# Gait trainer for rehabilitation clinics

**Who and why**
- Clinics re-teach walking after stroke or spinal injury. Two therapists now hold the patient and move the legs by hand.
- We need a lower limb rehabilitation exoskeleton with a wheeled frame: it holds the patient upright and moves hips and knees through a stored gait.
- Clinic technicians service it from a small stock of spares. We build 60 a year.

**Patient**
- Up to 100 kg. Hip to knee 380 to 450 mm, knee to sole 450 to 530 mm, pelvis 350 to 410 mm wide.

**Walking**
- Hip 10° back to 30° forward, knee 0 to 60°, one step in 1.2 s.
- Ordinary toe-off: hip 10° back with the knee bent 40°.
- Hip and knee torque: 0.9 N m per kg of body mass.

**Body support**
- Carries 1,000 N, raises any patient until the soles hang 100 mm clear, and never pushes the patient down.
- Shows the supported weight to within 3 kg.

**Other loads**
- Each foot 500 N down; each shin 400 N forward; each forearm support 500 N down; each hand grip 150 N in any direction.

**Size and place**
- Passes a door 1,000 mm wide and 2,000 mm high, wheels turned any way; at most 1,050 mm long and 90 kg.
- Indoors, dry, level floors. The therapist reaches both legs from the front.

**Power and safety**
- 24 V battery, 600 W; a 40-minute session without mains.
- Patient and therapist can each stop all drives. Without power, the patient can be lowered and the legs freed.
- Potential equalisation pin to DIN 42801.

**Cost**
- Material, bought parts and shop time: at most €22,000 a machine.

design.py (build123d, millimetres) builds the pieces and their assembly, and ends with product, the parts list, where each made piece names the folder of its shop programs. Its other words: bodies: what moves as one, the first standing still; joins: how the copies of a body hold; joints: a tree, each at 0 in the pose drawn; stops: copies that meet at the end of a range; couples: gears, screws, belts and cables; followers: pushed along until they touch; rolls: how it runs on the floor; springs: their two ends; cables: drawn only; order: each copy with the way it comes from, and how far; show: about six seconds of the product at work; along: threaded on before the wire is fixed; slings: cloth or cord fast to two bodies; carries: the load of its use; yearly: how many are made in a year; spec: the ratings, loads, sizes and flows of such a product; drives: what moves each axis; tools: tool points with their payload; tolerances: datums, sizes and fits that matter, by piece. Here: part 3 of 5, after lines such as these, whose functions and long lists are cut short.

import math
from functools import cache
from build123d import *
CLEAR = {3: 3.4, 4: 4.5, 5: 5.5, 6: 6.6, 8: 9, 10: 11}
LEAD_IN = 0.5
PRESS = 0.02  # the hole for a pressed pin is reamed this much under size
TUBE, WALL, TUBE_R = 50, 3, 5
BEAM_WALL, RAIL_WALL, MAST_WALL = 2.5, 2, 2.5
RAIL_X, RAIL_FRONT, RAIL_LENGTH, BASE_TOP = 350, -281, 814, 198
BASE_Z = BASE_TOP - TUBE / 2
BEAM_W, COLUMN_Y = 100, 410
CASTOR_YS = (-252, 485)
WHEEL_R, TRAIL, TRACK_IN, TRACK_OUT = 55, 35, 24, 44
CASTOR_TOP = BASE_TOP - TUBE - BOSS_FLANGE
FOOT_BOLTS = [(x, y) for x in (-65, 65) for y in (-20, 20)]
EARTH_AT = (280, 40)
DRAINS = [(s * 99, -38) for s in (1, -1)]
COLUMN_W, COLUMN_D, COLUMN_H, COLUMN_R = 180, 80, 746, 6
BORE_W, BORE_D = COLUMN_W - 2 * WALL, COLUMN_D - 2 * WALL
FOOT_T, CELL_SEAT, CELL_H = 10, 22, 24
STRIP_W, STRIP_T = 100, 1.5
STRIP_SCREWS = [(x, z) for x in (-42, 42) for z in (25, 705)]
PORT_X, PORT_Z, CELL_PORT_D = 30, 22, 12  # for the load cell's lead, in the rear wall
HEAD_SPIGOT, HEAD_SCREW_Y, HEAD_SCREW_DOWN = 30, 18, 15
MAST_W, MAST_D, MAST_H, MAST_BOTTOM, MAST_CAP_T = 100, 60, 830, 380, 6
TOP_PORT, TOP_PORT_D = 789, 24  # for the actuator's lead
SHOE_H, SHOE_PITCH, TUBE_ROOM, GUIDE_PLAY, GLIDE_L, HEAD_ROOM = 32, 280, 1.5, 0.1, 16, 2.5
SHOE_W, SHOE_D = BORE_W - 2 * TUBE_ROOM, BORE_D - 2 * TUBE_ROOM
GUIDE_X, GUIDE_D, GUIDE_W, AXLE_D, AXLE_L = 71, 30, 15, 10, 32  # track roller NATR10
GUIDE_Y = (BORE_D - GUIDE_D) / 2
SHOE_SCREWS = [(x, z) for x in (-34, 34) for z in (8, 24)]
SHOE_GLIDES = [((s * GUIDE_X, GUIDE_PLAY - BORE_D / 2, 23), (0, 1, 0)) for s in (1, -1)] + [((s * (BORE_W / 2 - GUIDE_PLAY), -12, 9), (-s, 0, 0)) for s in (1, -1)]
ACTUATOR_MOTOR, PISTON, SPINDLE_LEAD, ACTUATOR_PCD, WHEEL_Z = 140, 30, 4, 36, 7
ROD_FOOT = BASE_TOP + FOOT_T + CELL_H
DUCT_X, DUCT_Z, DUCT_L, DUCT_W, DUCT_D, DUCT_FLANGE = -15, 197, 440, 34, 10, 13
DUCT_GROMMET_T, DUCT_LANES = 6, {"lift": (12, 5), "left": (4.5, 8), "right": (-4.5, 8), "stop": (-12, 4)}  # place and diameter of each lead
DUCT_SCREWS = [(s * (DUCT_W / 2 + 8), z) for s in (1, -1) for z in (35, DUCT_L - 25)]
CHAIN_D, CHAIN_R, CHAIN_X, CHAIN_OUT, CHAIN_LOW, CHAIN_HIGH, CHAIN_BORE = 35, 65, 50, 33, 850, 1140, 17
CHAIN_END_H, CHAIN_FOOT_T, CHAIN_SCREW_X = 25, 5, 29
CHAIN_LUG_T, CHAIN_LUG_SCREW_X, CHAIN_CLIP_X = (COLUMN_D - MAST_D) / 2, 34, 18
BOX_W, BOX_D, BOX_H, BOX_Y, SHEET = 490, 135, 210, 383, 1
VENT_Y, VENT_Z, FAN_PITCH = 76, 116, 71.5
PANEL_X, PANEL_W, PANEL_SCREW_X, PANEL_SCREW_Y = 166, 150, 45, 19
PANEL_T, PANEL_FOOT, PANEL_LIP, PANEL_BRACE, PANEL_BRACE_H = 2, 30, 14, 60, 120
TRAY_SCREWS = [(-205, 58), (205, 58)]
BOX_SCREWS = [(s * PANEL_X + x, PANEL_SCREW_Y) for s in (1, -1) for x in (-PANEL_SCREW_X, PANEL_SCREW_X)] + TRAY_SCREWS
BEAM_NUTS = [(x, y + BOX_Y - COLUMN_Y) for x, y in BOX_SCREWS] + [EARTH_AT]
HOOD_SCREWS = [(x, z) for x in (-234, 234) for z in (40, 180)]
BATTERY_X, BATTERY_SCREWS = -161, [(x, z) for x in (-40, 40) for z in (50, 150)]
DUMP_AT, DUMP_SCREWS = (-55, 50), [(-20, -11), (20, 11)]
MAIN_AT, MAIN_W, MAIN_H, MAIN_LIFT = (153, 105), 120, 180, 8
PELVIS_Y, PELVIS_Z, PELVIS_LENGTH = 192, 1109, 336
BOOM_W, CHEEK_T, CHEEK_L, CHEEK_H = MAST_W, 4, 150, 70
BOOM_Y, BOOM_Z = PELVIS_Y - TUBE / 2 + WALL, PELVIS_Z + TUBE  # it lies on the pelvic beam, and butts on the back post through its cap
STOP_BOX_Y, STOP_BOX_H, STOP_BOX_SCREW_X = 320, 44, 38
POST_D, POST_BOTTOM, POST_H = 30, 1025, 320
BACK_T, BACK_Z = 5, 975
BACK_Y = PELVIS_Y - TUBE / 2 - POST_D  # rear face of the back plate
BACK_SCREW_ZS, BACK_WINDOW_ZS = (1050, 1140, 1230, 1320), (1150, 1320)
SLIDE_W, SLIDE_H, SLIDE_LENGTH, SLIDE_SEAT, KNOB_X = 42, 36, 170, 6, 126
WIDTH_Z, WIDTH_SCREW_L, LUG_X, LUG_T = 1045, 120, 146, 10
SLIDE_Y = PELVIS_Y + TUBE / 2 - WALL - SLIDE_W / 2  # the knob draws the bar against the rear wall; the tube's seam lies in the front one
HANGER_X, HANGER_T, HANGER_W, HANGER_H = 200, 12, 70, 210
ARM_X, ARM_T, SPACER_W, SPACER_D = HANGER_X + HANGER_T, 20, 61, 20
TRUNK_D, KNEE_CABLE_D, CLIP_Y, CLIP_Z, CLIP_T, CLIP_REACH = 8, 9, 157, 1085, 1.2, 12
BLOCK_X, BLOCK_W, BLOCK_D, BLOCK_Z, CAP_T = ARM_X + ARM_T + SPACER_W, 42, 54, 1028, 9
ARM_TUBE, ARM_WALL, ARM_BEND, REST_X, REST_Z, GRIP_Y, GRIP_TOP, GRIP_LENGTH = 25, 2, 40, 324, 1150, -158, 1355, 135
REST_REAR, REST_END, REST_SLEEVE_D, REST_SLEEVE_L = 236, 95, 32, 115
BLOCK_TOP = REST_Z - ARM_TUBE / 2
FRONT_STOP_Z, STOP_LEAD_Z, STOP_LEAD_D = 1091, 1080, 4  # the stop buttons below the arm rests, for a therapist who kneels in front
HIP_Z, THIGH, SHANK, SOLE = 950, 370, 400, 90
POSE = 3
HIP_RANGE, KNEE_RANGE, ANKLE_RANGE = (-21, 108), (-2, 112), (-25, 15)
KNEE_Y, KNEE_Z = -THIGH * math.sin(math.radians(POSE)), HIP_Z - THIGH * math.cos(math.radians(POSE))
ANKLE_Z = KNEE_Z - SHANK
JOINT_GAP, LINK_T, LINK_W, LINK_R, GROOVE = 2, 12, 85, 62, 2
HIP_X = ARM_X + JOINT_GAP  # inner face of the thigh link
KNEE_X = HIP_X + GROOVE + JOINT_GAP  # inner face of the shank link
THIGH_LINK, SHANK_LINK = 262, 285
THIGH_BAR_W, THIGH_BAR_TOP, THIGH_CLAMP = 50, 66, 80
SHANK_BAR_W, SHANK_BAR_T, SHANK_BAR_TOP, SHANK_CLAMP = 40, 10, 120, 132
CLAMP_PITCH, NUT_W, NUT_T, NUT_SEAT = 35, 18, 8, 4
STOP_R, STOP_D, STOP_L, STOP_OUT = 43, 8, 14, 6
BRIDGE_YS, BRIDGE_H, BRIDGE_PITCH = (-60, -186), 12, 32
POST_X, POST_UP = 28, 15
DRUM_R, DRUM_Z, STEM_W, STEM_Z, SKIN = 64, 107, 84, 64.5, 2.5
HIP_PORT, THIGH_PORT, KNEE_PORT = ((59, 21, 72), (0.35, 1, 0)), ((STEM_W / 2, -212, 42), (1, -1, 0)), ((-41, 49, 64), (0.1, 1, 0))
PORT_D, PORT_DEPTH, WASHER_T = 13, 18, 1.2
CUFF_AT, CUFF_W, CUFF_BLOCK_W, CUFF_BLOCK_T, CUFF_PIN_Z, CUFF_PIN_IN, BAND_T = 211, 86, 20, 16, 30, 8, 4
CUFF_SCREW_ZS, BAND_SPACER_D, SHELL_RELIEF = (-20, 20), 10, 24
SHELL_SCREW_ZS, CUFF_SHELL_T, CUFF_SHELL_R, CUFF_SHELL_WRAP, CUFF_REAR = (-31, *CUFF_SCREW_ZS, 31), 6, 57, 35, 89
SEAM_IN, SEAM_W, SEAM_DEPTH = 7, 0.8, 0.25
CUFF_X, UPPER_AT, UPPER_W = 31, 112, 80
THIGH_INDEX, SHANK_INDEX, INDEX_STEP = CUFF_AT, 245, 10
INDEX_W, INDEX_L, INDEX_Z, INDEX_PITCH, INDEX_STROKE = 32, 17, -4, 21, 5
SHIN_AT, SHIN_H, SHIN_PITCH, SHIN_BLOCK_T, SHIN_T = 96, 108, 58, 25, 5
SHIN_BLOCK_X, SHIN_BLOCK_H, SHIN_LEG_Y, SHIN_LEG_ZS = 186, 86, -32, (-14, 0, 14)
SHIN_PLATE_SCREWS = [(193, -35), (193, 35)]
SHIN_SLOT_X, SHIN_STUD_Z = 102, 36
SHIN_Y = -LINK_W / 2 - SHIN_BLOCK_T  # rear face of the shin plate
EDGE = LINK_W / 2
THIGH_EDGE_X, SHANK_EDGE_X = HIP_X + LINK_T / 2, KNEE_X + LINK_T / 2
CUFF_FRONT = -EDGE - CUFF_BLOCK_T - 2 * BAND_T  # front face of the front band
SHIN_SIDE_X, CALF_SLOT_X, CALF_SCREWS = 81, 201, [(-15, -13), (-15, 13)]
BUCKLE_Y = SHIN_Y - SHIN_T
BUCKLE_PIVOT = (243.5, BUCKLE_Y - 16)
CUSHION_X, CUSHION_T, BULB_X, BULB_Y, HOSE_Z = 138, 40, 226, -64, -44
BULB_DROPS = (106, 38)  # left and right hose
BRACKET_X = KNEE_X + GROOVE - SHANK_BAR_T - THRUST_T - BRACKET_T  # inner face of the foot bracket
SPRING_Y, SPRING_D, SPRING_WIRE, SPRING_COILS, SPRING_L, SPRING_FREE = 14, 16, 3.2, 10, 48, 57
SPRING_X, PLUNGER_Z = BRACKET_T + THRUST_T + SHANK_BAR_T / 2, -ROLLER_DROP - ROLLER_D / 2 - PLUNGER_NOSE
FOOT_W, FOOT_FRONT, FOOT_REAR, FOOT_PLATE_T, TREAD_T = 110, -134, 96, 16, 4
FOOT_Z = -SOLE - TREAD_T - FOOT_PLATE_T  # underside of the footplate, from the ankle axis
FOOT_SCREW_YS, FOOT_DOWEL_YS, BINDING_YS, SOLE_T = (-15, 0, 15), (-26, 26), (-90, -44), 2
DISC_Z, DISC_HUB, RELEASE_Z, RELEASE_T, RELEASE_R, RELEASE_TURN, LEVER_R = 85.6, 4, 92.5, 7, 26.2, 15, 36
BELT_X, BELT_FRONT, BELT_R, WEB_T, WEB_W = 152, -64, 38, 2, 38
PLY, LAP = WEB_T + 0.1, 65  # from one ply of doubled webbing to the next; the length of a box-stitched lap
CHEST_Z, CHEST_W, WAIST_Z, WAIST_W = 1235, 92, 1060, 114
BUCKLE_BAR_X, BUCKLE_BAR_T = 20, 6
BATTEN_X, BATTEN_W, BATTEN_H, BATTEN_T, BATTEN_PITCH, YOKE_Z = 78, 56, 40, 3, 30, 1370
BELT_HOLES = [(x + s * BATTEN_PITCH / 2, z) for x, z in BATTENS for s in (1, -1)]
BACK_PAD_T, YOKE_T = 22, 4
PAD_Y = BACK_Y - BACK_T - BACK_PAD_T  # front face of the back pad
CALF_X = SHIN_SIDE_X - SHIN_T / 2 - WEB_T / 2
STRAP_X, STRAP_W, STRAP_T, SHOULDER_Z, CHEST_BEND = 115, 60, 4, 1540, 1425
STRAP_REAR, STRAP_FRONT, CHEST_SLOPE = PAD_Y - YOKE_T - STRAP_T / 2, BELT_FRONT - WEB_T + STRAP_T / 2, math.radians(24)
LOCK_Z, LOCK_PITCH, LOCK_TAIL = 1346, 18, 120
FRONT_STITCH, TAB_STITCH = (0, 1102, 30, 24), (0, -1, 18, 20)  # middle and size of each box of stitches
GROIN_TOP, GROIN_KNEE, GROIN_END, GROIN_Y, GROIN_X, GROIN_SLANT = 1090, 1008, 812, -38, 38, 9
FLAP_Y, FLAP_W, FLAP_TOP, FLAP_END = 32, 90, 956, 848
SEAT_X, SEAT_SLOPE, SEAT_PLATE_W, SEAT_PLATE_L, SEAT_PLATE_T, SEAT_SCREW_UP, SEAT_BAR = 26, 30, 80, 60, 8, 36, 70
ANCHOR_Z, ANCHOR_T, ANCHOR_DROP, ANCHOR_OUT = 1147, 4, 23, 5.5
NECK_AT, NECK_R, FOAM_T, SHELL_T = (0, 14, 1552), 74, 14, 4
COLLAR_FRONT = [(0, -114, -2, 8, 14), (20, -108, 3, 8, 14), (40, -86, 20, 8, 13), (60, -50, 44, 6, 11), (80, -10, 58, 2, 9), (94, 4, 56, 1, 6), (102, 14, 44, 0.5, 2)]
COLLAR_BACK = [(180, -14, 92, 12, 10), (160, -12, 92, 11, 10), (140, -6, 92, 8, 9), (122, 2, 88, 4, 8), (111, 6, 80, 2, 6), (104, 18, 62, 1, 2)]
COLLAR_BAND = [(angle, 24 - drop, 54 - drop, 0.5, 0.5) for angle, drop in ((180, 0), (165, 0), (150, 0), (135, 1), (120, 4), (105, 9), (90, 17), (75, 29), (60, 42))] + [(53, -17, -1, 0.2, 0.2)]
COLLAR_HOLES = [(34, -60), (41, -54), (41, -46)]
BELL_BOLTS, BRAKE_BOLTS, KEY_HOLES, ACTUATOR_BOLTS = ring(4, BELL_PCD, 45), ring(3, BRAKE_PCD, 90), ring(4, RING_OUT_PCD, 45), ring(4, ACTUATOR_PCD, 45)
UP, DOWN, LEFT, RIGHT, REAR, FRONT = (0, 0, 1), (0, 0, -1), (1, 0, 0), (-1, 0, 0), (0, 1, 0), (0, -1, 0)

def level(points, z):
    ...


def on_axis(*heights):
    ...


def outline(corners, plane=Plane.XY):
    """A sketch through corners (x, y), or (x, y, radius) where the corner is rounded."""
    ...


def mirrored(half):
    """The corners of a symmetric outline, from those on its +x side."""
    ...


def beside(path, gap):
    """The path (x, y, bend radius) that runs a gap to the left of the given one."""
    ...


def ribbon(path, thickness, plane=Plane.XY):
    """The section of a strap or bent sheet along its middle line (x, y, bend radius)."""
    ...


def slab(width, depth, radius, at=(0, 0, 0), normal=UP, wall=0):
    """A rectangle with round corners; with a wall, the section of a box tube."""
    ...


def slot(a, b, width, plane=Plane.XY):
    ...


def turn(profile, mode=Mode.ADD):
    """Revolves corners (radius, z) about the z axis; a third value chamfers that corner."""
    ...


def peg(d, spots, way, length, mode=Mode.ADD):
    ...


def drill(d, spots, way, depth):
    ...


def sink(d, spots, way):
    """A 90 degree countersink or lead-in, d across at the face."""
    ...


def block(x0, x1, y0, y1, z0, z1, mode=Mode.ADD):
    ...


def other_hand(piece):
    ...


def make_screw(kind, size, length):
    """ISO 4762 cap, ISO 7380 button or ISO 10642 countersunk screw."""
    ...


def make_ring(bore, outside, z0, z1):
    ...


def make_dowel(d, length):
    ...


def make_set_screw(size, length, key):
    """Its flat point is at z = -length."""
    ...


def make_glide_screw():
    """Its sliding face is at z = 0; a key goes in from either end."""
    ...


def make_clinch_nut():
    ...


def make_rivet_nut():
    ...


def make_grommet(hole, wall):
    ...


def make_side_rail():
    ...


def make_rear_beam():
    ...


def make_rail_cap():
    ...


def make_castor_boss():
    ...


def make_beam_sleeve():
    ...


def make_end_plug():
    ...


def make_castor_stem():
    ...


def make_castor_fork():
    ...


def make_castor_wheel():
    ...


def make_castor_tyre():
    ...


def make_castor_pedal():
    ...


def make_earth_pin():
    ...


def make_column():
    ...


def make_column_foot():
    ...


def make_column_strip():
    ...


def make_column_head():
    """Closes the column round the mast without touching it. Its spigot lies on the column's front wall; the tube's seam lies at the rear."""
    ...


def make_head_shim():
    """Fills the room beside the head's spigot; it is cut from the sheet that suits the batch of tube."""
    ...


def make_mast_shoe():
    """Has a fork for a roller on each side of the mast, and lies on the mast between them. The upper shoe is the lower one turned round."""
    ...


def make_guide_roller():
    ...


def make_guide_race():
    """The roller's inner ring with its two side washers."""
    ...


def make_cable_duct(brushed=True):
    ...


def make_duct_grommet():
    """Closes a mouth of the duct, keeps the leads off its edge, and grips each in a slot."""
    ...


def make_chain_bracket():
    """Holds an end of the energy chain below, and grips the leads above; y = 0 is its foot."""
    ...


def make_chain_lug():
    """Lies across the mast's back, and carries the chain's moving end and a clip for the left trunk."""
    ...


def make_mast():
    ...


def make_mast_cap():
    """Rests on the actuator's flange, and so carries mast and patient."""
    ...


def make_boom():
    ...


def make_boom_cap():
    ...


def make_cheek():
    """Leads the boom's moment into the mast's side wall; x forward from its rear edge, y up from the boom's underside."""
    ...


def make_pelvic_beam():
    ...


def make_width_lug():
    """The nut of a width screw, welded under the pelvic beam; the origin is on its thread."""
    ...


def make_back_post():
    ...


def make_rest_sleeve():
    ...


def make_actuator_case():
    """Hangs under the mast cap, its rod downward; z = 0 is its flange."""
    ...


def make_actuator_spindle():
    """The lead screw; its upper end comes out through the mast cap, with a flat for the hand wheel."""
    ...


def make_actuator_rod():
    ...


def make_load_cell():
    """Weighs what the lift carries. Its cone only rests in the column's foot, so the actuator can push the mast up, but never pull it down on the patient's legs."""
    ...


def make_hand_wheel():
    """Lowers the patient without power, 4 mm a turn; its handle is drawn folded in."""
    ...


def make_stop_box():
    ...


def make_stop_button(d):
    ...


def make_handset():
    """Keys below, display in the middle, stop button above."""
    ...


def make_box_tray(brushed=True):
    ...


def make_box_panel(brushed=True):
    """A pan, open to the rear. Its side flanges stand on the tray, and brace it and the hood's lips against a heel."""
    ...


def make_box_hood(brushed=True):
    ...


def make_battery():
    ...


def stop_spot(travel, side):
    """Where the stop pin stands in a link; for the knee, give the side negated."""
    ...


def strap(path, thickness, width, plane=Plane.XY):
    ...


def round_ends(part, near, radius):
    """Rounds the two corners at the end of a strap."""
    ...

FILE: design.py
def edge_seams(path, face, width, plane=Plane.XY):
    """The seams of the binding along both edges of a strap; face: how far its outer face lies to the left of the path."""
    for s in (1, -1):
        extrude(ribbon(beside(path, face), 2 * SEAM_DEPTH, plane.offset(s * (width / 2 - SEAM_IN))), SEAM_W / 2, both=True, mode=Mode.SUBTRACT)


def seam(path, plane):
    extrude(ribbon(path, SEAM_W, plane), SEAM_DEPTH, both=True, mode=Mode.SUBTRACT)


def box_stitch(x, y, width, height):
    return [(x + a * width / 2, y + b * height / 2) for a, b in ((-0.8, -1), (1, -1), (1, 1), (-1, 1), (-1, -1))]


def make_cuff_block():
    """Lies in the front band's loop, which pulls on its whole height."""
    with BuildPart() as part:
        extrude(slab(CUFF_BLOCK_W, CUFF_BLOCK_T, BAND_T), CUFF_W / 2, both=True)
        drill(CLEAR[5], [(0, -CUFF_BLOCK_T / 2, z) for z in CUFF_SCREW_ZS], REAR, CUFF_BLOCK_T)
        drill(5 - PRESS, [(CUFF_BLOCK_W / 2, 0, s * CUFF_PIN_Z) for s in (1, -1)], RIGHT, CUFF_BLOCK_W)
    return part.part


def shell_path(start):
    """From the link's rear edge round the back of the thigh. It ends where the two shells stay 43 apart at the narrowest pelvis."""
    y, wrap = EDGE + CUFF_SHELL_T / 2, math.radians(CUFF_SHELL_WRAP)
    tangent = CUFF_SHELL_R * math.tan(wrap / 2)
    x, run = CUFF_X + 1.5 * BAND_T + CUFF_SHELL_T / 2 + CUFF_SHELL_R - tangent, tangent + 1
    return [(start, y), (184, y, 12), (152, CUFF_REAR, CUFF_SHELL_R), (x, CUFF_REAR, CUFF_SHELL_R), (x - run * math.cos(wrap), CUFF_REAR - run * math.sin(wrap))]


def make_left_thigh_shell():
    """The cuff's stiff core. The hip's peak torque, 521 N at 90 mm from its four screws, bends it with 122 MPa. Behind the thigh its lower edge is cut back, clear of the calf at the knee's stop."""
    low, high = -CUFF_W / 2, SHELL_RELIEF - CUFF_W / 2
    with BuildPart() as part:
        strap(shell_path(THIGH_EDGE_X + 9), CUFF_SHELL_T, CUFF_W)
        extrude(outline([(THIGH_EDGE_X, -CUFF_W), (THIGH_EDGE_X, low), (210, low, 8), (195, high, 8), (0, high), (0, -CUFF_W)], Plane.XZ), 2 * CUFF_REAR, dir=REAR, mode=Mode.SUBTRACT)
        drill(11, [(HIP_X + INDEX_Z, EDGE, 0)], REAR, CUFF_SHELL_T)  # for the index pin
        drill(CLEAR[5], [(THIGH_EDGE_X, EDGE, z) for z in SHELL_SCREW_ZS], REAR, CUFF_SHELL_T)
    return part.part


def make_right_thigh_shell():
    return other_hand(make_left_thigh_shell())


def make_shell_pad():
    with BuildPart() as part:
        strap(beside(shell_path(HANGER_X), (CUFF_SHELL_T + BAND_T) / 2), BAND_T, CUFF_W)
    return part.part


def make_front_band(sewn=True):
    """Its end goes round the cuff block and is box-stitched to itself, so no hole bears its pull."""
    front, rear, fold, bend = CUFF_FRONT + BAND_T / 2, -EDGE - BAND_T / 2, THIGH_EDGE_X + (CUFF_BLOCK_W + BAND_T) / 2, 1.5 * BAND_T
    lap, neck = front + BAND_T + 0.1, 190
    with BuildPart() as part:
        strap([(neck - LAP, lap), (neck, lap, bend), (neck + 20, rear, bend), (fold, rear, bend), (fold, front, bend), (CUFF_X, front, 52), (CUFF_X, 22)], BAND_T, CUFF_W)
        round_ends(part, (CUFF_X, 22, 0), 25)
        drill(BAND_SPACER_D + 1, [(THIGH_EDGE_X, CUFF_FRONT, z) for z in CUFF_SCREW_ZS], REAR, -EDGE - CUFF_FRONT)
        drill(5.5, [(fold - BAND_T, (front + rear) / 2, s * CUFF_PIN_Z) for s in (1, -1)], LEFT, 2 * BAND_T)
        if sewn:
            edge_seams([(fold - bend - 1, front), (CUFF_X, front, 52), (CUFF_X, -3)], BAND_T / 2, CUFF_W)
    return part.part


def make_rear_band():
    """Is bonded round the outside of the shell, so that its pull presses it on; its tongue closes on the front band over 100 mm."""
    gap, x, front = (CUFF_SHELL_T + BAND_T) / 2, CUFF_X + BAND_T, CUFF_FRONT + 1.5 * BAND_T
    with BuildPart() as part:
        strap(beside(shell_path(HANGER_X), -gap)[:3] + [(x, CUFF_REAR + gap, CUFF_SHELL_R + gap), (x, front, 52 - BAND_T), (x + 52, front)], BAND_T, CUFF_W)
    return part.part


def make_upper_band():
    y, x = EDGE + 2, HIP_X + STEM_Z + 2
    with BuildPart() as part:
        strap([(197, 30), (197, -y, 8), (x, -y, 11), (x, y, 11), (200, y, 20), (165, 88, 40), (52, 88, 42), (52, 36)], 4, UPPER_W)
    return part.part


def make_band_tab(sewn=True):
    with BuildPart() as part:
        extrude(outline([(-12, 12, 2), (12, 12, 2), (12, -16, 20), (0, -48, 20), (2, -88, 2), (-22, -88, 2), (-24, -44, 20), (-12, -14, 20)]), WEB_T, dir=UP)
        if sewn:
            seam(box_stitch(*TAB_STITCH), Plane.XY.offset(WEB_T))
    return part.part

def make_shin_block():
    """Sits over the link's front corner, screwed to its edge and to its inner face, and backs the shin plate past the slot of the calf strap."""
    outer, leg = KNEE_X + LINK_T, KNEE_X - LINK_T
    with BuildPart() as part:
        extrude(outline([(SHIN_BLOCK_X, SHIN_Y), (outer, SHIN_Y), (outer, -EDGE), (KNEE_X, -EDGE), (KNEE_X, -SHANK_BAR_W / 2 - 1), (leg, -SHANK_BAR_W / 2 - 1), (leg, SHIN_Y + 14), (SHIN_BLOCK_X, SHIN_Y + 14)]),
                SHIN_BLOCK_H / 2, dir=UP, both=True)
        extrude(slot((CALF_SLOT_X, -23), (CALF_SLOT_X, 23), 8, Plane.XZ.offset(-SHIN_Y)), 14, dir=REAR, mode=Mode.SUBTRACT)
        drill(CLEAR[5], [(SHANK_EDGE_X, SHIN_Y, s * SHIN_PITCH / 2) for s in (1, -1)], REAR, SHIN_BLOCK_T)
        drill(6, [(x, SHIN_Y, z) for x, z in SHIN_PLATE_SCREWS], REAR, 14)
        drill(CLEAR[6], [(leg, SHIN_LEG_Y, z) for z in SHIN_LEG_ZS], LEFT, LINK_T)
    return part.part


def make_shin_plate():
    y = SHIN_Y - SHIN_T / 2
    with BuildPart() as part:
        strap([(248, y), (SHIN_SIDE_X, y, 9), (SHIN_SIDE_X, 40)], SHIN_T, SHIN_H)
        round_ends(part, (248, y, 0), 12)
        round_ends(part, (SHIN_SIDE_X, 40, 0), 12)
        face = Plane.XZ.offset(-SHIN_Y)
        drill(5.5, [(x, SHIN_Y, z) for x in (134, 162, 190) for z in (-21, 0, 21)], FRONT, SHIN_T)
        drill(CLEAR[5], [(SHANK_EDGE_X, SHIN_Y, s * SHIN_PITCH / 2) for s in (1, -1)], FRONT, SHIN_T)
        drill(CLEAR[6], [(x, SHIN_Y, z) for x, z in SHIN_PLATE_SCREWS], FRONT, SHIN_T)
        extrude(slot((SHIN_SLOT_X, 8 - SHIN_STUD_Z), (SHIN_SLOT_X, SHIN_STUD_Z - 8), 5, face), SHIN_T, dir=FRONT, mode=Mode.SUBTRACT)
        drill(3, [(SHIN_SLOT_X, SHIN_Y, s * SHIN_STUD_Z) for s in (1, -1)], FRONT, SHIN_T)
        extrude(slot((CALF_SLOT_X, -23), (CALF_SLOT_X, 23), 8, face), SHIN_T, dir=FRONT, mode=Mode.SUBTRACT)
        drill(5.5, [(KNEE_X + LINK_T + 8, SHIN_Y, s * (SHIN_AT + BRIDGE_YS[0])) for s in (1, -1)], FRONT, SHIN_T)  # a key reaches the cover's screw through these
        drill(5, [(SHIN_SIDE_X - 5, y, z) for y, z in CALF_SCREWS], LEFT, 10)
    return part.part


def make_calf_strap():
    y = SHIN_Y - SHIN_T - WEB_T / 2
    with BuildPart() as part:
        strap([(CALF_X, -27), (CALF_X, 96, 50), (CALF_SLOT_X, 96, 50), (CALF_SLOT_X, y, 4), (284, y, 12), (302, y + 8)], WEB_T, 50)
        round_ends(part, (302, y + 8, 0), 15)
        drill(CLEAR[5], [(CALF_X - 5, y, z) for y, z in CALF_SCREWS], LEFT, 10)
    return part.part


def make_calf_tab():
    with BuildPart() as part:
        strap([(CALF_X - WEB_T, -3), (CALF_X - WEB_T, 22, 4), (CALF_X - 38, 22)], WEB_T, 30)
    return part.part


def make_shin_buckle():
    with BuildPart() as part:
        extrude(slab(22, SHIN_PITCH + 18, 6, (SHANK_EDGE_X, BUCKLE_Y, 0), FRONT), 5, dir=FRONT)
        extrude(outline([(230, BUCKLE_Y), (280, BUCKLE_Y), (280, BUCKLE_Y - 14, 6), (262, BUCKLE_Y - 22, 10), (230, BUCKLE_Y - 22, 5)]), 33, dir=UP, both=True)
        block(205, 285, BUCKLE_Y - WEB_T, BUCKLE_Y, -25.5, 25.5, Mode.SUBTRACT)
        block(229, 248, BUCKLE_Y - 25, BUCKLE_Y - 5, -29, 29, Mode.SUBTRACT)
        drill(5, [(*BUCKLE_PIVOT, -33)], UP, 66)
        drill(CLEAR[5], [(SHANK_EDGE_X, BUCKLE_Y, s * SHIN_PITCH / 2) for s in (1, -1)], FRONT, 5)
    return part.part


def make_buckle_roller():
    with BuildPart() as part:
        x, y = BUCKLE_PIVOT
        peg(8, [(x - 8.5, y, -29), (x, y, -29)], UP, 58)
        block(x - 8.5, x, y + 1.5, y + 3, -29, 29)
        peg(5, [(x, y, -33)], UP, 66)
        peg(10, [(x, y, -35), (x, y, 33)], UP, 2)
    return part.part


def make_air_cushion():
    with BuildPart() as part:
        extrude(slab(84, 98, 12, (CUSHION_X, SHIN_Y, 0), FRONT), CUSHION_T, dir=REAR)
        fillet(part.edges().filter_by(Axis.Y, reverse=True), 5)
    return part.part


def make_shin_pad():
    with BuildPart() as part:
        extrude(slab(106, 282, 16), 10)
    return part.part


def make_air_bulb():
    with BuildPart() as part:
        revolve(outline([(0, 0), (5, 0), (28, -42, 48), (9, -80, 6), (0, -80)], Plane.XZ), Axis.Z)
    return part.part


def make_air_valve():
    with BuildPart() as part:
        turn([(0, 0), (5, 0), (5, 12, 1), (0, 12)])
        peg(8, [(0, -4, 6)], FRONT, 4)
    return part.part


def make_air_hose(side, drop):
    start = (side * (CUSHION_X + 26), BULB_Y + 6, HOSE_Z - 5)
    corners = [start, (*start[:2], HOSE_Z - 14), (side * BULB_X, BULB_Y, HOSE_Z - 14), (side * BULB_X, BULB_Y, HOSE_Z + 12 - drop)]
    with BuildPart() as part:
        with BuildLine() as path:
            FilletPolyline(*corners, radius=5)
        with BuildSketch(Plane(start, z_dir=DOWN)):
            Circle(3)
        sweep(path=path.line)
    return part.part


# ---------------------------------------------------------------- harness
def make_back_plate():
    """Lies in its own xy plane, y up from its lower edge; z = 0 is its rear face."""
    with BuildPart() as part:
        extrude(outline(mirrored([(106, 0, 25), (128, 150, 100), (143, 215, 60), (143, 384, 12), (103, 417, 12)])), BACK_T, dir=UP)
        for s in (1, -1):
            extrude(slot((s * 131, 318), (s * 131, 370), 10), BACK_T, dir=UP, mode=Mode.SUBTRACT)
            for z in BACK_WINDOW_ZS:  # they lighten the plate between the battens
                extrude(slab(BATTEN_W, 64, 12, (s * BATTEN_X, z - BACK_Z, 0)), BACK_T, mode=Mode.SUBTRACT)
        drill(CLEAR[6], [(0, z - BACK_Z, 0) for z in BACK_SCREW_ZS], UP, BACK_T)
        sink(13.44, [(0, z - BACK_Z, BACK_T) for z in BACK_SCREW_ZS], DOWN)
        drill(5, [(x, z - BACK_Z, 0) for x, z in BELT_HOLES], UP, BACK_T)
    return part.part


def make_back_pad():
    with BuildPart() as part:
        extrude(outline(mirrored([(112, -7, 30), (140, 220, 300), (122, 325, 300), (100, 436, 55)])), BACK_PAD_T, dir=UP, taper=2)
        fillet(part.faces().sort_by(Axis.Z)[-1].edges(), 12)
        extrude(slot((0, 150), (0, 312), 18, Plane.XY.offset(BACK_PAD_T)), BACK_PAD_T, dir=DOWN, taper=2, mode=Mode.SUBTRACT)
    return part.part


def make_batten():
    """Clamps the end of a belt or strap to the back plate."""
    with BuildPart() as part:
        extrude(slab(BATTEN_W, BATTEN_H, 6), BATTEN_T)
        drill(CLEAR[5], [(s * BATTEN_PITCH / 2, 0, 0) for s in (1, -1)], UP, BATTEN_T)
    return part.part


def batten_holes(x, z):
    drill(CLEAR[5], [(x + s * BATTEN_PITCH / 2, BACK_Y, z) for s in (1, -1)], REAR, BAND_T)


def belt_half(width, tip, sewn):
    """The left half of a padded belt, from behind the back plate to the middle of the front."""
    x, rear, front, flat = BELT_X - BAND_T / 2, BACK_Y + BAND_T / 2, BELT_FRONT + BAND_T / 2, BELT_X - BELT_R - 2
    corner = (x, front, BELT_R - BAND_T / 2)
    with BuildPart() as part:
        strap([(BATTEN_X - BATTEN_W / 2 - 2, rear), (x, rear, 8), corner, (2, front)], BAND_T, width)
        for s in (1, -1):
            taper = [(0, s * tip / 2), (15, s * tip / 2, 30), (66, s * width / 2, 60), (flat, s * width / 2)]
            extrude(outline(taper + [(flat, s * width), (0, s * width)], Plane.XZ.offset(1 - BELT_FRONT)), BAND_T + 2, dir=REAR, mode=Mode.SUBTRACT)
            if sewn:
                seam(beside(taper, -s * SEAM_IN), Plane.XZ.offset(-BELT_FRONT))
        if sewn:
            edge_seams([(x, rear - 10), corner, (flat - 2, front)], BAND_T / 2, width)
        batten_holes(BATTEN_X, 0)
    return part.part


def make_chest_belt(sewn=True):
    return belt_half(CHEST_W, 74, sewn)


def make_waist_belt(sewn=True):
    return belt_half(WAIST_W, 56, sewn)


def make_belt_webbing():
    """Is sewn to the belt from the side to the front straps. It doubles back round the buckle's bar, and the buckle's lip pinches both plies. Its tail lets the belt out from 900 to 1200 mm."""
    x, y, fold = BELT_X + WEB_T / 2, BELT_FRONT - WEB_T / 2, BUCKLE_BAR_X - 4
    tail, pinch = y - BUCKLE_BAR_T - WEB_T, y - WEB_T - 0.1
    with BuildPart() as part:
        strap([(x + 5, -22), (x + 1, tail, 20), (80, tail, 20), (50, pinch, 20), (fold + 16, pinch, 3), (fold + 8, tail, 3), (fold, tail, 3), (fold, y, 3), (x, y, BELT_R + WEB_T / 2), (x, 60)], WEB_T, 50)
    return part.part


def make_belt_buckle():
    """z = 0 lies on the belts; the webbing runs in under the lip at each end, round a bar, and out again."""
    height = BUCKLE_BAR_T + 2 * WEB_T + 2
    with BuildPart() as part:
        extrude(slab(76, 58, 5), height)
        fillet(part.faces().sort_by(Axis.Z)[-1].edges(), 1.5)
        drill(26, [(0, s * 36, 0) for s in (1, -1)], UP, height)
        for s in (1, -1):
            extrude(slab(20, 51, 1, (s * (BUCKLE_BAR_X + 4), 0, 0)), height, mode=Mode.SUBTRACT)
            extrude(slab(20, 51, 1, (s * (BUCKLE_BAR_X + 14), 0, 0)), 2 * WEB_T - 0.2, mode=Mode.SUBTRACT)
            extrude(slab(6, BUCKLE_BAR_T, 2, (s * BUCKLE_BAR_X, 0, WEB_T + BUCKLE_BAR_T / 2), REAR), 26, dir=REAR, both=True)
    return part.part


def make_yoke(sewn=True):
    side = [(56, 1384, 18), (74, 1440, 25), (STRAP_X + STRAP_W / 2, 1472, 10), (STRAP_X + STRAP_W / 2, 1492)]
    with BuildPart() as part:
        extrude(outline(mirrored(side + [(STRAP_X - STRAP_W / 2, 1492), (60, 1480, 30)])), YOKE_T, dir=UP)
        if sewn:
            seam(beside(mirrored(side[::-1]), -SEAM_IN), Plane.XY.offset(YOKE_T))
    return part.part


def make_yoke_strap():
    """Leads the pull of the shoulder straps over the back pad to the back plate."""
    rear, front = BACK_Y + BAND_T / 2, PAD_Y + BAND_T / 2
    with BuildPart() as part:
        strap([(rear, YOKE_Z - BATTEN_H / 2 - 2), (rear, 1412, 12), (front, 1436, 12), (front, 1476)], BAND_T, BATTEN_W, Plane.YZ)
        batten_holes(0, YOKE_Z)
    return part.part


def make_shoulder_strap(sewn=True):
    crest, end, half = STRAP_FRONT + (SHOULDER_Z - CHEST_BEND) * math.tan(CHEST_SLOPE), 1300, STRAP_W / 2
    path = [(STRAP_REAR, 1472), (STRAP_REAR, SHOULDER_Z, 55), (crest, SHOULDER_Z, 50), (STRAP_FRONT, CHEST_BEND, 120)]
    with BuildPart() as part:
        strap(path + [(STRAP_FRONT, end)], STRAP_T, STRAP_W, Plane.YZ)
        round_ends(part, (0, STRAP_FRONT, end), 26)
        if sewn:
            edge_seams(path + [(STRAP_FRONT, end + half)], -STRAP_T / 2, STRAP_W, Plane.YZ)
            seam(beside(mirrored([(half, end + STRAP_W), (half, end, 26)]), -SEAM_IN), Plane.XZ.offset(STRAP_T / 2 - STRAP_FRONT))
    return part.part


def doubled(path, back, side):
    """The middle line of webbing that comes along a path which ends beside a bar, goes round the bar, and returns on itself beside the path `back`.
    side: 1 if the bar lies to the left of the path."""
    end = Vector(path[-1])
    way = (end - Vector(path[-2][:2])).normalized()
    across, half = Vector(-way.Y, way.X) * side, (BUCKLE_BAR_T + WEB_T) / 2
    fold = [end + way * a + across * b for a, b in ((half, 0), (half, 2 * half), (-half, 2 * half), (-3 * half, PLY))]
    return path[:-1] + [(p.X, p.Y, 1.5 * WEB_T) for p in fold] + beside(back + path[-1:], side * PLY)[-2::-1]


def adjuster(y, window, height):
    """Cuts a window from `window` above the bar at y to a lip below it. The loaded ply presses the tail against the lip."""
    half = (WEB_W + 1) / 2
    block(-half, half, y - 14, y + window, 0, height, Mode.SUBTRACT)
    block(-half, half, y - 24, y, 0, 2 * WEB_T - 0.2, Mode.SUBTRACT)
    webbing_bar(y)


def webbing_bar(y):
    extrude(slab(BUCKLE_BAR_T, BUCKLE_BAR_T, WEB_T, (0, y, WEB_T + BUCKLE_BAR_T / 2), LEFT), WEB_W / 2 + 2, dir=LEFT, both=True)


def make_front_webbing(sewn=True):
    """Is sewn to the waist belt only, and threaded through the ladder lock. It takes up 200 mm and lets out 70, for shoulders from 490 to 625 above the hip axis."""
    y = BELT_FRONT - 1.5 * WEB_T
    with BuildPart() as part:
        strap(doubled([(y, WAIST_Z - WAIST_W / 2), (y, LOCK_Z)], [(y, LOCK_Z - LOCK_TAIL)], 1), WEB_T, WEB_W, Plane.YZ)
        if sewn:
            seam(box_stitch(*FRONT_STITCH), Plane.XZ.offset(WEB_T / 2 - y))
    return part.part


def make_lock_webbing():
    """A loop round the ladder lock's upper bar; both its ends are sewn on the shoulder strap."""
    chest = [(STRAP_FRONT + 30 * math.sin(CHEST_SLOPE), CHEST_BEND + 30 * math.cos(CHEST_SLOPE)), (STRAP_FRONT, CHEST_BEND, 120), (STRAP_FRONT, LOCK_Z + LOCK_PITCH)]
    path = beside(chest, -(STRAP_T + WEB_T) / 2)
    with BuildPart() as part:
        strap(doubled(path, path[:-1], -1), WEB_T, WEB_W, Plane.YZ)
    return part.part


def make_ladder_lock():
    """z = 0 lies on the shoulder strap, and the origin under the lower bar."""
    half, height = WEB_W / 2 + 4, BUCKLE_BAR_T + 2 * WEB_T
    with BuildPart() as part:
        extrude(outline(mirrored([(half, -22, 10), (half, LOCK_PITCH + 5, 2)])), height, dir=UP)
        adjuster(0, LOCK_PITCH + 5, height)
        webbing_bar(LOCK_PITCH)
    return part.part


def make_strap_anchor():
    """z = 0 lies on the hanger, and the origin is on its screw."""
    half = WEB_W / 2 + 1
    with BuildPart() as part:
        extrude(outline(mirrored([(half + 5, 8 - ANCHOR_DROP), (half + 5, -6, 6), (8, 11, 8)])), ANCHOR_T, dir=UP)
        for x in (half, -half - 5):
            block(x, x + 5, -ANCHOR_DROP - 5, 12 - ANCHOR_DROP, 0, ANCHOR_OUT + 4)
        peg(BUCKLE_BAR_T, [(-half, -ANCHOR_DROP, ANCHOR_OUT)], LEFT, 2 * half)
        drill(8.4, [(0, 0, 0)], UP, ANCHOR_T)
    return part.part


def make_hip_strap():
    """Is sewn up the inside of the waist belt, passes under its edge, and ends in a box-stitched loop round the anchor's bar."""
    inner, low, half = BELT_X - BAND_T - WEB_T / 2, WAIST_Z - (WAIST_W + WEB_T) / 2, (BUCKLE_BAR_T + WEB_T) / 2
    x, z = HANGER_X - ANCHOR_OUT + half, ANCHOR_Z - ANCHOR_DROP
    path = [(inner, low + 100), (inner, low, 3), (inner + 2 * half, low, 6), (x, z - LAP - 20, 12), (x, z)]
    with BuildPart() as part:
        strap(doubled(path, [(x, z - LAP - 12)], 1), WEB_T, WEB_W, Plane.XZ)
    return part.part


def make_left_groin_strap():
    """One straight tape: lapped on the front webbing, down between the legs, and up behind the seat strap, where it is lapped on its seat webbing. Its folds lie aslant, so it drifts along x.
    The origin is under the crotch."""
    front, rear = BELT_FRONT - 2.5 * WEB_T, FLAP_Y + BAND_T / 2 + 1.5 * WEB_T
    path = [(front, GROIN_TOP - GROIN_END), (front, GROIN_KNEE - GROIN_END, 20), (GROIN_Y, 0, 14), (rear, 0, 14), (rear, FLAP_END + LAP - GROIN_END)]
    slant, sections = math.radians(GROIN_SLANT), []
    with BuildLine(Plane.YZ) as middle:
        FilletPolyline(*[corner[:2] for corner in path], radius=[corner[2] for corner in path[1:-1]])
    runs = middle.wire().order_edges()
    left = sum(run.length for run in runs[:3])
    for k, run in enumerate(runs):
        for t in ((0,) * (k == 0) + ((1,) if run.geom_type == GeomType.LINE else (0.25, 0.5, 0.75, 1))):
            with BuildSketch(Plane(run @ t + Vector(LEFT) * (left - t * run.length) * math.tan(slant), x_dir=LEFT, z_dir=run % t)) as section:
                Rectangle(WEB_W / math.cos(slant), 3 * WEB_T)
            sections.append(section.sketch)
        left -= run.length
    with BuildPart() as part:
        strap(path, WEB_T, 200, Plane.YZ)
        loft(sections, ruled=True, mode=Mode.INTERSECT)
    return part.part


def make_right_groin_strap():
    return other_hand(make_left_groin_strap())


def make_groin_buckle():
    """Its eye is screwed to the seat plate, in line with the pull. Its tongue, drawn latched, carries the adjuster."""
    half, height = WEB_W / 2 + 6, BUCKLE_BAR_T + 2 * WEB_T + 2
    with BuildPart() as part:
        extrude(slab(28, 36, 12, (0, -5, 0)), ANCHOR_T)
        extrude(outline(mirrored([(half, -SEAT_BAR - 20, 4), (half, -36, 10), (16, -14, 4)])), height, dir=UP)
        extrude(slab(22, 16, 3, (0, -36, height)), 2, dir=DOWN, mode=Mode.SUBTRACT)  # the sunk release button
        adjuster(-SEAT_BAR, 7, height)
        drill(8.4, [(0, 0, 0)], UP, ANCHOR_T)
    return part.part


def make_seat_plate():
    """Is welded aslant between back post and pelvic beam, and carries both groin buckles; y runs up from its lower edge."""
    with BuildPart() as part:
        extrude(outline(mirrored([(TUBE / 2 - TUBE_R, 0, 2), (SEAT_PLATE_W / 2, SEAT_SCREW_UP - 16, 6), (SEAT_PLATE_W / 2, SEAT_PLATE_L, 2)])), SEAT_PLATE_T, dir=UP)
        drill(8, [(s * SEAT_X, SEAT_SCREW_UP, 0) for s in (1, -1)], UP, SEAT_PLATE_T)
    return part.part


def make_seat_webbing():
    """Carries a groin strap on, under the seat strap, to its buckle. It is drawn let out; pulling its tail takes up 150 mm, and lifts the crotch from 138 to 70 below the hip axis."""
    gap, bar = (BAND_T + WEB_T) / 2, (SEAT_BUCKLES[0] * Pos(0, -SEAT_BAR, WEB_T / 2)).position
    y, z = FLAP_Y + gap, FLAP_TOP - gap
    corner = (bar.Y - (bar.Z - z) * math.tan(math.radians(SEAT_SLOPE)), z, 14)
    with BuildPart() as part:
        strap(doubled([(y, FLAP_END), (y, z, 25 - gap), corner, (bar.Y, bar.Z)], [(y + 26, z), corner], -1), WEB_T, WEB_W, Plane.YZ)
    return part.part


def make_seat_strap():
    """Pads the two seat webbings, and is sewn to them at its lower end only; it bears no pull."""
    with BuildPart() as part:
        strap([(PAD_Y + 10, FLAP_TOP), (FLAP_Y, FLAP_TOP, 25), (FLAP_Y, FLAP_END)], BAND_T, FLAP_W, Plane.YZ)
    return part.part


def collar_sections(rows, offset, thickness, span=(0, 1)):
    """The waisted sections of one layer of the collar; span: the part of each one's height that it covers."""
    sections = []
    for angle, bottom, top, low_flare, top_flare in rows:
        r, out = NECK_R + offset, Vector(math.sin(math.radians(angle)), -math.cos(math.radians(angle)))
        waist = Edge.make_three_point_arc((r + low_flare, bottom), (r, (bottom + top) / 2), (r + top_flare, top))
        with BuildSketch(Plane((0, 0, 0), x_dir=out, z_dir=out.cross(Vector(UP)))) as section:
            SlotArc(waist.trim(*span), thickness)
        sections.append(section.sketch)
    return sections


def both_ways(rows, about):
    """Rows from the middle outward, and their mirror images."""
    return [(2 * about - row[0], *row[1:]) for row in rows[:0:-1]] + rows


def throat(top):
    return outline(mirrored([(17, -76, 24), (48, top, 8)]), Plane.XZ)


def make_collar_front():
    with BuildPart() as part:
        loft(collar_sections(both_ways(COLLAR_FRONT, 0), 0, FOAM_T))
        extrude(throat(-28), 150, dir=FRONT, mode=Mode.SUBTRACT)
    return part.part


def make_collar_shell():
    with BuildPart() as part:
        loft(collar_sections(both_ways(COLLAR_FRONT[:-1], 0), (FOAM_T + SHELL_T) / 2, SHELL_T, (0.16, 0.88)))
        extrude(throat(-16), 150, dir=FRONT, mode=Mode.SUBTRACT)
        skin = loft(collar_sections(both_ways(COLLAR_FRONT[:-1], 0), FOAM_T / 2 + SHELL_T + 1, SHELL_T, (0.1, 0.96)), mode=Mode.PRIVATE)
        for s in (1, -1):  # the joints between the chin piece and the side arms
            add(skin & extrude(ribbon([(s * 42, -30), (s * 58, -8, 30), (s * 68, 30)], 1.5, Plane.XZ), 150, dir=FRONT, mode=Mode.PRIVATE), mode=Mode.SUBTRACT)
        for angle, z in COLLAR_HOLES:
            for s in (1, -1):
                drill(3.5, [(0, 0, z)], (s * math.sin(math.radians(angle)), -math.cos(math.radians(angle)), 0), 150)
    return part.part


def make_collar_back():
    with BuildPart() as part:
        loft(collar_sections(both_ways(COLLAR_BACK, 180), 0, FOAM_T))
    return part.part


def make_collar_back_shell():
    with BuildPart() as part:
        loft(collar_sections(both_ways(COLLAR_BACK[:-1], 180), (FOAM_T + SHELL_T) / 2, SHELL_T, (0.15, 0.8)))
    return part.part


def make_collar_strap():
    with BuildPart() as part:
        loft(collar_sections(both_ways(COLLAR_BAND, 180), FOAM_T / 2 + SHELL_T + WEB_T / 2, WEB_T))
    return part.part


def make_collar_tab():
    """Ties the collar's strap to a shoulder strap; z = 0 is on the shoulder."""
    x = NECK_R + FOAM_T / 2 + SHELL_T + 1.5 * WEB_T - 0.3
    with BuildPart() as part:
        strap([(x + 30, WEB_T / 2), (x, WEB_T / 2, 4), (x, 38)], WEB_T, 20, Plane.XZ)
    return part.part


def make_belt_loop():
    """A handle at the side of the chest belt."""
    x = BELT_X + 1.5 * WEB_T
    with BuildPart() as part:
        strap([(x, -38), (x, -20, 6), (x + 22, 0, 12), (x, 20, 6), (x, 38)], WEB_T, 20, Plane.XZ)
    return part.part


# ---------------------------------------------------------------- places
SIDES = (1, -1)  # left, right


def facing(at, way, x=None):
    return Location(Plane(at, x_dir=x, z_dir=way))


def joint_frame(side, x, y, z, lean):
    """z outward along the joint's axis, y up the link."""
    return Pos(side * x, y, z) * Rot(-lean, 0, 0) * facing((0, 0, 0), (side, 0, 0), (0, side, 0))


def spread(frames, spots, way, piece):
    """One copy at each spot of each frame, with its z along the way."""
    return [frame * facing(spot, way) * piece for frame in frames for spot in spots]


def each(frames, piece):
    return [frame * piece for frame in frames]


def both_sides(frame, flip):
    """A frame on the left, and the same turned over to the right."""
    return [frame, frame * flip]


def in_port(frames, port):
    """The seat of a cable bush in a left and a right cover; z points out of the port."""
    (x, y, z), (a, b, c) = port
    return [f * facing((s * x, y, z), (s * a, b, c)) * Pos(0, 0, -PORT_DEPTH) for f, s in zip(frames, SIDES)]


OVER, ROUND, HERE = Rot(0, 180, 0), Rot(0, 0, 180), Location()
THIGHS = [joint_frame(s, HIP_X, 0, HIP_Z, POSE) for s in SIDES]
SHANKS = [joint_frame(s, KNEE_X, KNEE_Y, KNEE_Z, 0) for s in SIDES]
HANGERS = [joint_frame(s, HIP_X, 0, HIP_Z, 0) for s in SIDES]
THIGH_BARS = [joint_frame(s, KNEE_X, KNEE_Y, KNEE_Z, POSE) for s in SIDES]
ANKLES = [joint_frame(s, KNEE_X + GROOVE - SHANK_BAR_T, KNEE_Y, ANKLE_Z, 0) for s in SIDES]
CASES, OUTPUTS = THIGHS + SHANKS, HANGERS + THIGH_BARS  # left hip, right hip, left knee, right knee
HIP_BUSHES, THIGH_BUSHES, KNEE_BUSHES = in_port(THIGHS, HIP_PORT), in_port(THIGHS, THIGH_PORT), in_port(SHANKS, KNEE_PORT)
FEET = [Pos(s * (BRACKET_X - FOOT_W / 2), KNEE_Y, ANKLE_Z + FOOT_Z) for s in SIDES]
THIGH_LINE = Pos(0, 0, HIP_Z) * Rot(-POSE, 0, 0)
CUFFS, UPPER_CUFFS = both_sides(THIGH_LINE * Pos(0, 0, -CUFF_AT), OVER), both_sides(THIGH_LINE * Pos(0, 0, -UPPER_AT), OVER)
SHIN_LINE = Pos(0, KNEE_Y, KNEE_Z - SHIN_AT)
SHINS = both_sides(SHIN_LINE, OVER)
CHESTS, WAISTS = both_sides(Pos(0, 0, CHEST_Z), OVER), both_sides(Pos(0, 0, WAIST_Z), OVER)
CASTORS = [Pos(s * RAIL_X, y, 0) for y in CASTOR_YS for s in SIDES]
WHEELS = [c * facing((0, TRAIL, WHEEL_R), LEFT) for c in CASTORS]
COLUMN, MAST, BOX = Pos(0, COLUMN_Y, BASE_TOP), Pos(0, COLUMN_Y, MAST_BOTTOM), Pos(0, BOX_Y, BASE_TOP)
BOX_WALL = BOX_D - SHEET
MAST_TOP, HEAD = MAST * Pos(0, 0, MAST_H), COLUMN * Pos(0, 0, COLUMN_H)
SHOES = [MAST, MAST * Pos(0, 0, SHOE_PITCH) * ROUND]
GUIDES = [f * facing((s * GUIDE_X, GUIDE_Y, SHOE_H / 2), (s, 0, 0), REAR) for f in SHOES for s in SIDES]
DUCT, CHAIN_LUG = COLUMN * Pos(DUCT_X, COLUMN_D / 2, DUCT_Z), Pos(0, COLUMN_Y + MAST_D / 2, CHAIN_HIGH)
CHAIN_ENDS = [Pos(x, COLUMN_Y + COLUMN_D / 2, z) for x, z in ((CHAIN_X, CHAIN_LOW), (CHAIN_X - 2 * CHAIN_R, CHAIN_HIGH))]
HAND_WHEEL, STOP_BOX = MAST_TOP * Pos(0, 0, WHEEL_Z), Pos(0, STOP_BOX_Y, BOOM_Z + TUBE / 2)
HANDSET = facing((0, PELVIS_Y - TUBE / 2, POST_BOTTOM + 260), REAR, RIGHT)
DUMP = BOX * facing((DUMP_AT[0], BOX_WALL - SHEET, DUMP_AT[1]), FRONT, LEFT)
SLIDES = [f * Pos(ARM_X, 0, 0) for f in both_sides(Pos(0, SLIDE_Y, PELVIS_Z), OVER)]
LINERS = [f * flip * Pos(0, 0, SLIDE_H / 2) for f in SLIDES for flip in (HERE, Rot(180, 0, 0))]
WIDTH_SCREWS = [facing((s * (ARM_X + ARM_T), PELVIS_Y, WIDTH_Z), (s, 0, 0)) for s in SIDES]
VENT = BOX * facing((BOX_W / 2, VENT_Y, VENT_Z), RIGHT, REAR)
MAIN = BOX * facing((MAIN_AT[0], BOX_WALL, MAIN_AT[1]), FRONT, LEFT)
BLOCKS = [HERE, ROUND]
RESTS = [b * Pos(REST_X, 0, BLOCK_TOP) for b in BLOCKS]
FRONT_STOPS = [facing((s * (BLOCK_X + BLOCK_W / 2), -BLOCK_D / 2, FRONT_STOP_Z), FRONT, UP) for s in SIDES]
LEAD_CLIPS = [b * Pos(BLOCK_X + BLOCK_W, 0, STOP_LEAD_Z) for b in BLOCKS]
CLIPS = [Pos(0, CLIP_Y, CLIP_Z) * b * Pos(ARM_X + ARM_T, 0, 0) for b in BLOCKS] + [CHAIN_LUG * Pos(CHAIN_CLIP_X, CHAIN_LUG_T, CHAIN_END_H / 2 - CLIP_REACH) * Rot(0, 0, 90)]
BACK = facing((0, BACK_Y, BACK_Z), FRONT, LEFT)
COLLAR = Pos(NECK_AT)
SHOULDER = Pos(0, NECK_AT[1] + 8, SHOULDER_Z + STRAP_T / 2)
BULBS = [SHIN_LINE * Pos(s * BULB_X, BULB_Y, HOSE_Z - drop) for s, drop in zip(SIDES, BULB_DROPS)]
NUTS = [f * Pos(0, -clamp, NUT_SEAT) for f, clamp in zip(CASES, 2 * [THIGH_CLAMP] + 2 * [SHANK_CLAMP])]
POSTS = [f * Pos(s * POST_X, POST_UP - length, LINK_T) for f, s, length in zip(CASES, 2 * SIDES, 2 * [THIGH_LINK] + 2 * [SHANK_LINK])]
STOP_PINS = [f * Pos(*stop_spot(travel, s), -STOP_OUT) for f, travel, s in zip(CASES, 2 * [HIP_RANGE] + 2 * [KNEE_RANGE], (1, -1, -1, 1))]
CLAMP_SPOTS = [(0, -k * CLAMP_PITCH, GROOVE - SHANK_BAR_T - NUT_SEAT) for k in (0, 1)]
INDEXES = [f * facing((s * (bar / 2 + 0.5 + INDEX_L), -at, INDEX_Z), (s, 0, 0), UP)
           for f, s, (bar, at) in zip(CASES, 2 * SIDES, 2 * [(THIGH_BAR_W, THIGH_INDEX)] + 2 * [(SHANK_BAR_W, SHANK_INDEX)])]
RELEASES = [f * Rot(0, 0, 90 - 90 * s - RELEASE_TURN / 2) for f, s in zip(CASES, 2 * SIDES)]
SPRINGS = [Pos(s * (BRACKET_X + SPRING_X), KNEE_Y + t * SPRING_Y, ANKLE_Z) for s in SIDES for t in SIDES]
GROINS = [Pos(s * GROIN_X, 0, GROIN_END) * Rot(0, s * GROIN_SLANT, 0) for s in SIDES]
SEAT_PLATE = Pos(0, BACK_Y + POST_D, PELVIS_Z - TUBE / 2 - SEAT_PLATE_L * math.cos(math.radians(SEAT_SLOPE))) * Rot(-SEAT_SLOPE, 0, 0) * facing((0, 0, 0), REAR, RIGHT)
SEAT_BUCKLES = [SEAT_PLATE * Pos(-s * SEAT_X, SEAT_SCREW_UP, SEAT_PLATE_T) for s in SIDES]
ANCHORS = [facing((s * HANGER_X, 0, ANCHOR_Z), (-s, 0, 0), (0, -s, 0)) for s in SIDES]
CUFF_BLOCKS = [c * Pos(THIGH_EDGE_X, -EDGE - BAND_T - CUFF_BLOCK_T / 2, 0) for c in CUFFS]
BINDING_SEATS = [(f * Pos(0, y, 0), s) for y in BINDING_YS for f, s in zip(FEET, SIDES)]
POST_L = STEM_Z - SKIN - LINK_T

if __name__ == "__main__":
    cap, button, sunk = (lambda size, length, kind=kind: make_screw(kind, size, length) for kind in ("cap", "button", "sunk"))
    washer = make_ring(5.3, 15, 0, WASHER_T)
    stem, fork, wheel, tyre, pedal = make_castor_stem(), make_castor_fork(), make_castor_wheel(), make_castor_tyre(), make_castor_pedal()
    assembly = Compound(children=[
        Pos(0, COLUMN_Y, BASE_Z) * make_rear_beam(),  # Rear beam-1

        *each([Pos(s * RAIL_X, RAIL_FRONT, BASE_Z) for s in SIDES], make_side_rail()),  # Side rail
        *spread([HERE], [(s * RAIL_X, RAIL_FRONT + RAIL_LENGTH, BASE_Z) for s in SIDES], REAR, make_rail_cap()),  # Rail cap
        *each([c * Pos(0, 0, CASTOR_TOP) for c in CASTORS], make_castor_boss()),  # Castor boss
        *spread([COLUMN], level(FOOT_BOLTS, -TUBE), UP, make_beam_sleeve()),  # Beam sleeve
        *spread([HERE], [(s * RAIL_X, RAIL_FRONT, BASE_Z) for s in SIDES], FRONT, make_end_plug()),  # End plug
        *spread([COLUMN], level(BEAM_NUTS, 0), UP, make_rivet_nut()),  # Beam nut
        *spread([COLUMN], level(DRAINS, -TUBE), DOWN, cap(5, 8)),  # Drain screw
        COLUMN * Pos(*EARTH_AT, 0) * make_earth_pin(),  # Earth pin-1
        *each(CASTORS, stem),  # Castor stem
        *each(CASTORS, fork),  # Castor fork
        *each(WHEELS, wheel),  # Castor wheel
        *each([w * flip for w in WHEELS for flip in (HERE, OVER)], tyre),  # Castor tyre
        CASTORS[0] * pedal,  # Brake pedal-1
        CASTORS[1] * pedal,  # Steering pedal-1
        *each(CASTORS[2:], pedal),  # Rear pedal
        COLUMN * make_column(),  # Column-1
        COLUMN * make_column_foot(),  # Column foot-1
        *spread([COLUMN], level(FOOT_BOLTS, -TUBE), DOWN, button(10, 60)),  # Column bolt
        COLUMN * facing((0, -COLUMN_D / 2, 0), FRONT, LEFT) * make_column_strip(),  # Column strip-1
        *spread([COLUMN], [(x, -COLUMN_D / 2 - STRIP_T, z) for x, z in STRIP_SCREWS], FRONT, button(3, 5)),  # Strip screw
        COLUMN * facing((PORT_X, BORE_D / 2, PORT_Z), REAR) * make_grommet(CELL_PORT_D, WALL),  # Grommet-1
        DUCT * make_cable_duct(),  # Cable duct-1
        *each([DUCT * Pos(0, 0, z) for z in (0, DUCT_L - DUCT_GROMMET_T)], make_duct_grommet()),  # Duct grommet
        *spread([DUCT], [(x, SHEET, z) for x, z in DUCT_SCREWS], REAR, button(3, 4)),  # Duct screw
        *each(CHAIN_ENDS, make_chain_bracket()),  # Chain bracket
        *spread(CHAIN_ENDS[:1], [(s * CHAIN_SCREW_X, CHAIN_FOOT_T, CHAIN_END_H / 2) for s in SIDES], REAR, button(4, 8)),  # Lower chain screw
        *spread(CHAIN_ENDS[1:], [(s * CHAIN_SCREW_X, CHAIN_FOOT_T, CHAIN_END_H / 2) for s in SIDES], REAR, button(4, 12)),  # Upper chain screw
        CHAIN_LUG * make_chain_lug(),  # Chain lug-1
        *spread([CHAIN_LUG], [(s * CHAIN_LUG_SCREW_X, CHAIN_LUG_T, CHAIN_END_H / 2) for s in SIDES], REAR, button(5, 16)),  # Lug screw
        HEAD * make_column_head(),  # Column head-1
        *each([f * facing((BORE_W / 2 - TUBE_ROOM, 0, -HEAD_SCREW_DOWN), LEFT, REAR) for f in both_sides(HEAD, ROUND)], make_head_shim()),  # Head shim
        *spread(both_sides(COLUMN, ROUND), [(COLUMN_W / 2, s * HEAD_SCREW_Y, COLUMN_H - HEAD_SCREW_DOWN) for s in SIDES], LEFT, button(6, 20)),  # Head screw
        MAST_TOP * make_actuator_case(),  # Actuator case-1
        MAST_TOP * make_actuator_spindle(),  # Actuator spindle-1
        Pos(0, COLUMN_Y, ROD_FOOT) * make_actuator_rod(),  # Actuator rod-1
        COLUMN * Pos(0, 0, FOOT_T) * make_load_cell(),  # Load cell-1
        *spread([MAST_TOP], level(ACTUATOR_BOLTS, MAST_CAP_T), UP, button(5, 16)),  # Actuator screw
        HAND_WHEEL * make_hand_wheel(),  # Hand wheel-1
        HAND_WHEEL * facing((10, 0, 8), LEFT) * make_set_screw(5, 6, 2.5),  # Wheel screw-1
        MAST * make_mast(),  # Mast-1
        MAST * facing((MAST_WALL - MAST_W / 2, 0, TOP_PORT), RIGHT) * make_grommet(TOP_PORT_D, MAST_WALL),  # Mast grommet-1
        *each(SHOES, make_mast_shoe()),  # Mast shoe
        *each(GUIDES, make_guide_roller()),  # Guide roller
        *each(GUIDES, make_guide_race()),  # Guide race
        *spread(GUIDES, on_axis(SHOE_W / 2 - GUIDE_X - LEAD_IN), DOWN, make_dowel(AXLE_D, AXLE_L)),  # Guide axle
        *spread(SHOES, [(x, SHOE_D / 2 - 0.5, z) for x, z in SHOE_SCREWS], REAR, sunk(4, 10)),  # Shoe screw
        *each([f * facing(*seat) for f in SHOES for seat in SHOE_GLIDES], make_glide_screw()),  # Shoe glide
        MAST_TOP * make_mast_cap(),  # Mast cap-1
        STOP_BOX * make_stop_box(),  # Stop box-1
        STOP_BOX * Pos(0, 0, STOP_BOX_H) * make_stop_button(40),  # Stop button-1
        *spread([STOP_BOX], [(s * STOP_BOX_SCREW_X, 0, 4) for s in SIDES], UP, button(4, 8)),  # Stop box screw
        HANDSET * make_handset(),  # Handset-1
        HANDSET * Pos(0, 39, 22) * make_stop_button(26),  # Handset stop-1
        HANDSET * make_dowel(25, 4),  # Handset magnet-1
        Pos(0, BOOM_Y, BOOM_Z) * make_boom(),  # Boom-1
        facing((0, BOOM_Y, BOOM_Z), FRONT, LEFT) * make_boom_cap(),  # Boom cap-1
        *each([facing((x, COLUMN_Y + MAST_D / 2 - COLUMN_R, BOOM_Z - TUBE / 2), RIGHT, FRONT) for x in (MAST_W / 2 + CHEEK_T, -MAST_W / 2)], make_cheek()),  # Cheek
        Pos(0, PELVIS_Y, PELVIS_Z) * make_pelvic_beam(),  # Pelvic beam-1
        *each([facing((x, PELVIS_Y, WIDTH_Z), LEFT, REAR) for x in (LUG_X, -LUG_X - LUG_T)], make_width_lug()),  # Width lug
        Pos(0, BACK_Y + POST_D / 2, POST_BOTTOM) * make_back_post(),  # Back post-1
        *spread([HERE], [(0, BACK_Y, z) for z in BACK_SCREW_ZS], FRONT, make_rivet_nut()),  # Post nut
        *each([facing((s * BOOM_W / 2, REST_REAR, REST_Z), (s, 0, 0)) for s in SIDES], make_rest_sleeve()),  # Rest sleeve
        BOX * make_box_tray(),  # Box tray-1
        *each([BOX * Pos(s * PANEL_X, 0, 0) for s in SIDES], make_box_panel()),  # Box panel
        BOX * make_box_hood(),  # Box hood-1
        *spread([BOX], level(BOX_SCREWS[:4], SHEET + PANEL_T) + level(TRAY_SCREWS, SHEET), UP, button(6, 12)),  # Box screw
        *spread([BOX], [(x, BOX_WALL - SHEET, z) for x, z in HOOD_SCREWS], FRONT, make_clinch_nut()),  # Clinch nut
        *spread([BOX], [(x, BOX_D, z) for x, z in HOOD_SCREWS], REAR, button(4, 8)),  # Hood screw
        BOX * Pos(BATTERY_X, BOX_WALL - SHEET, 0) * make_battery(),  # Battery-1
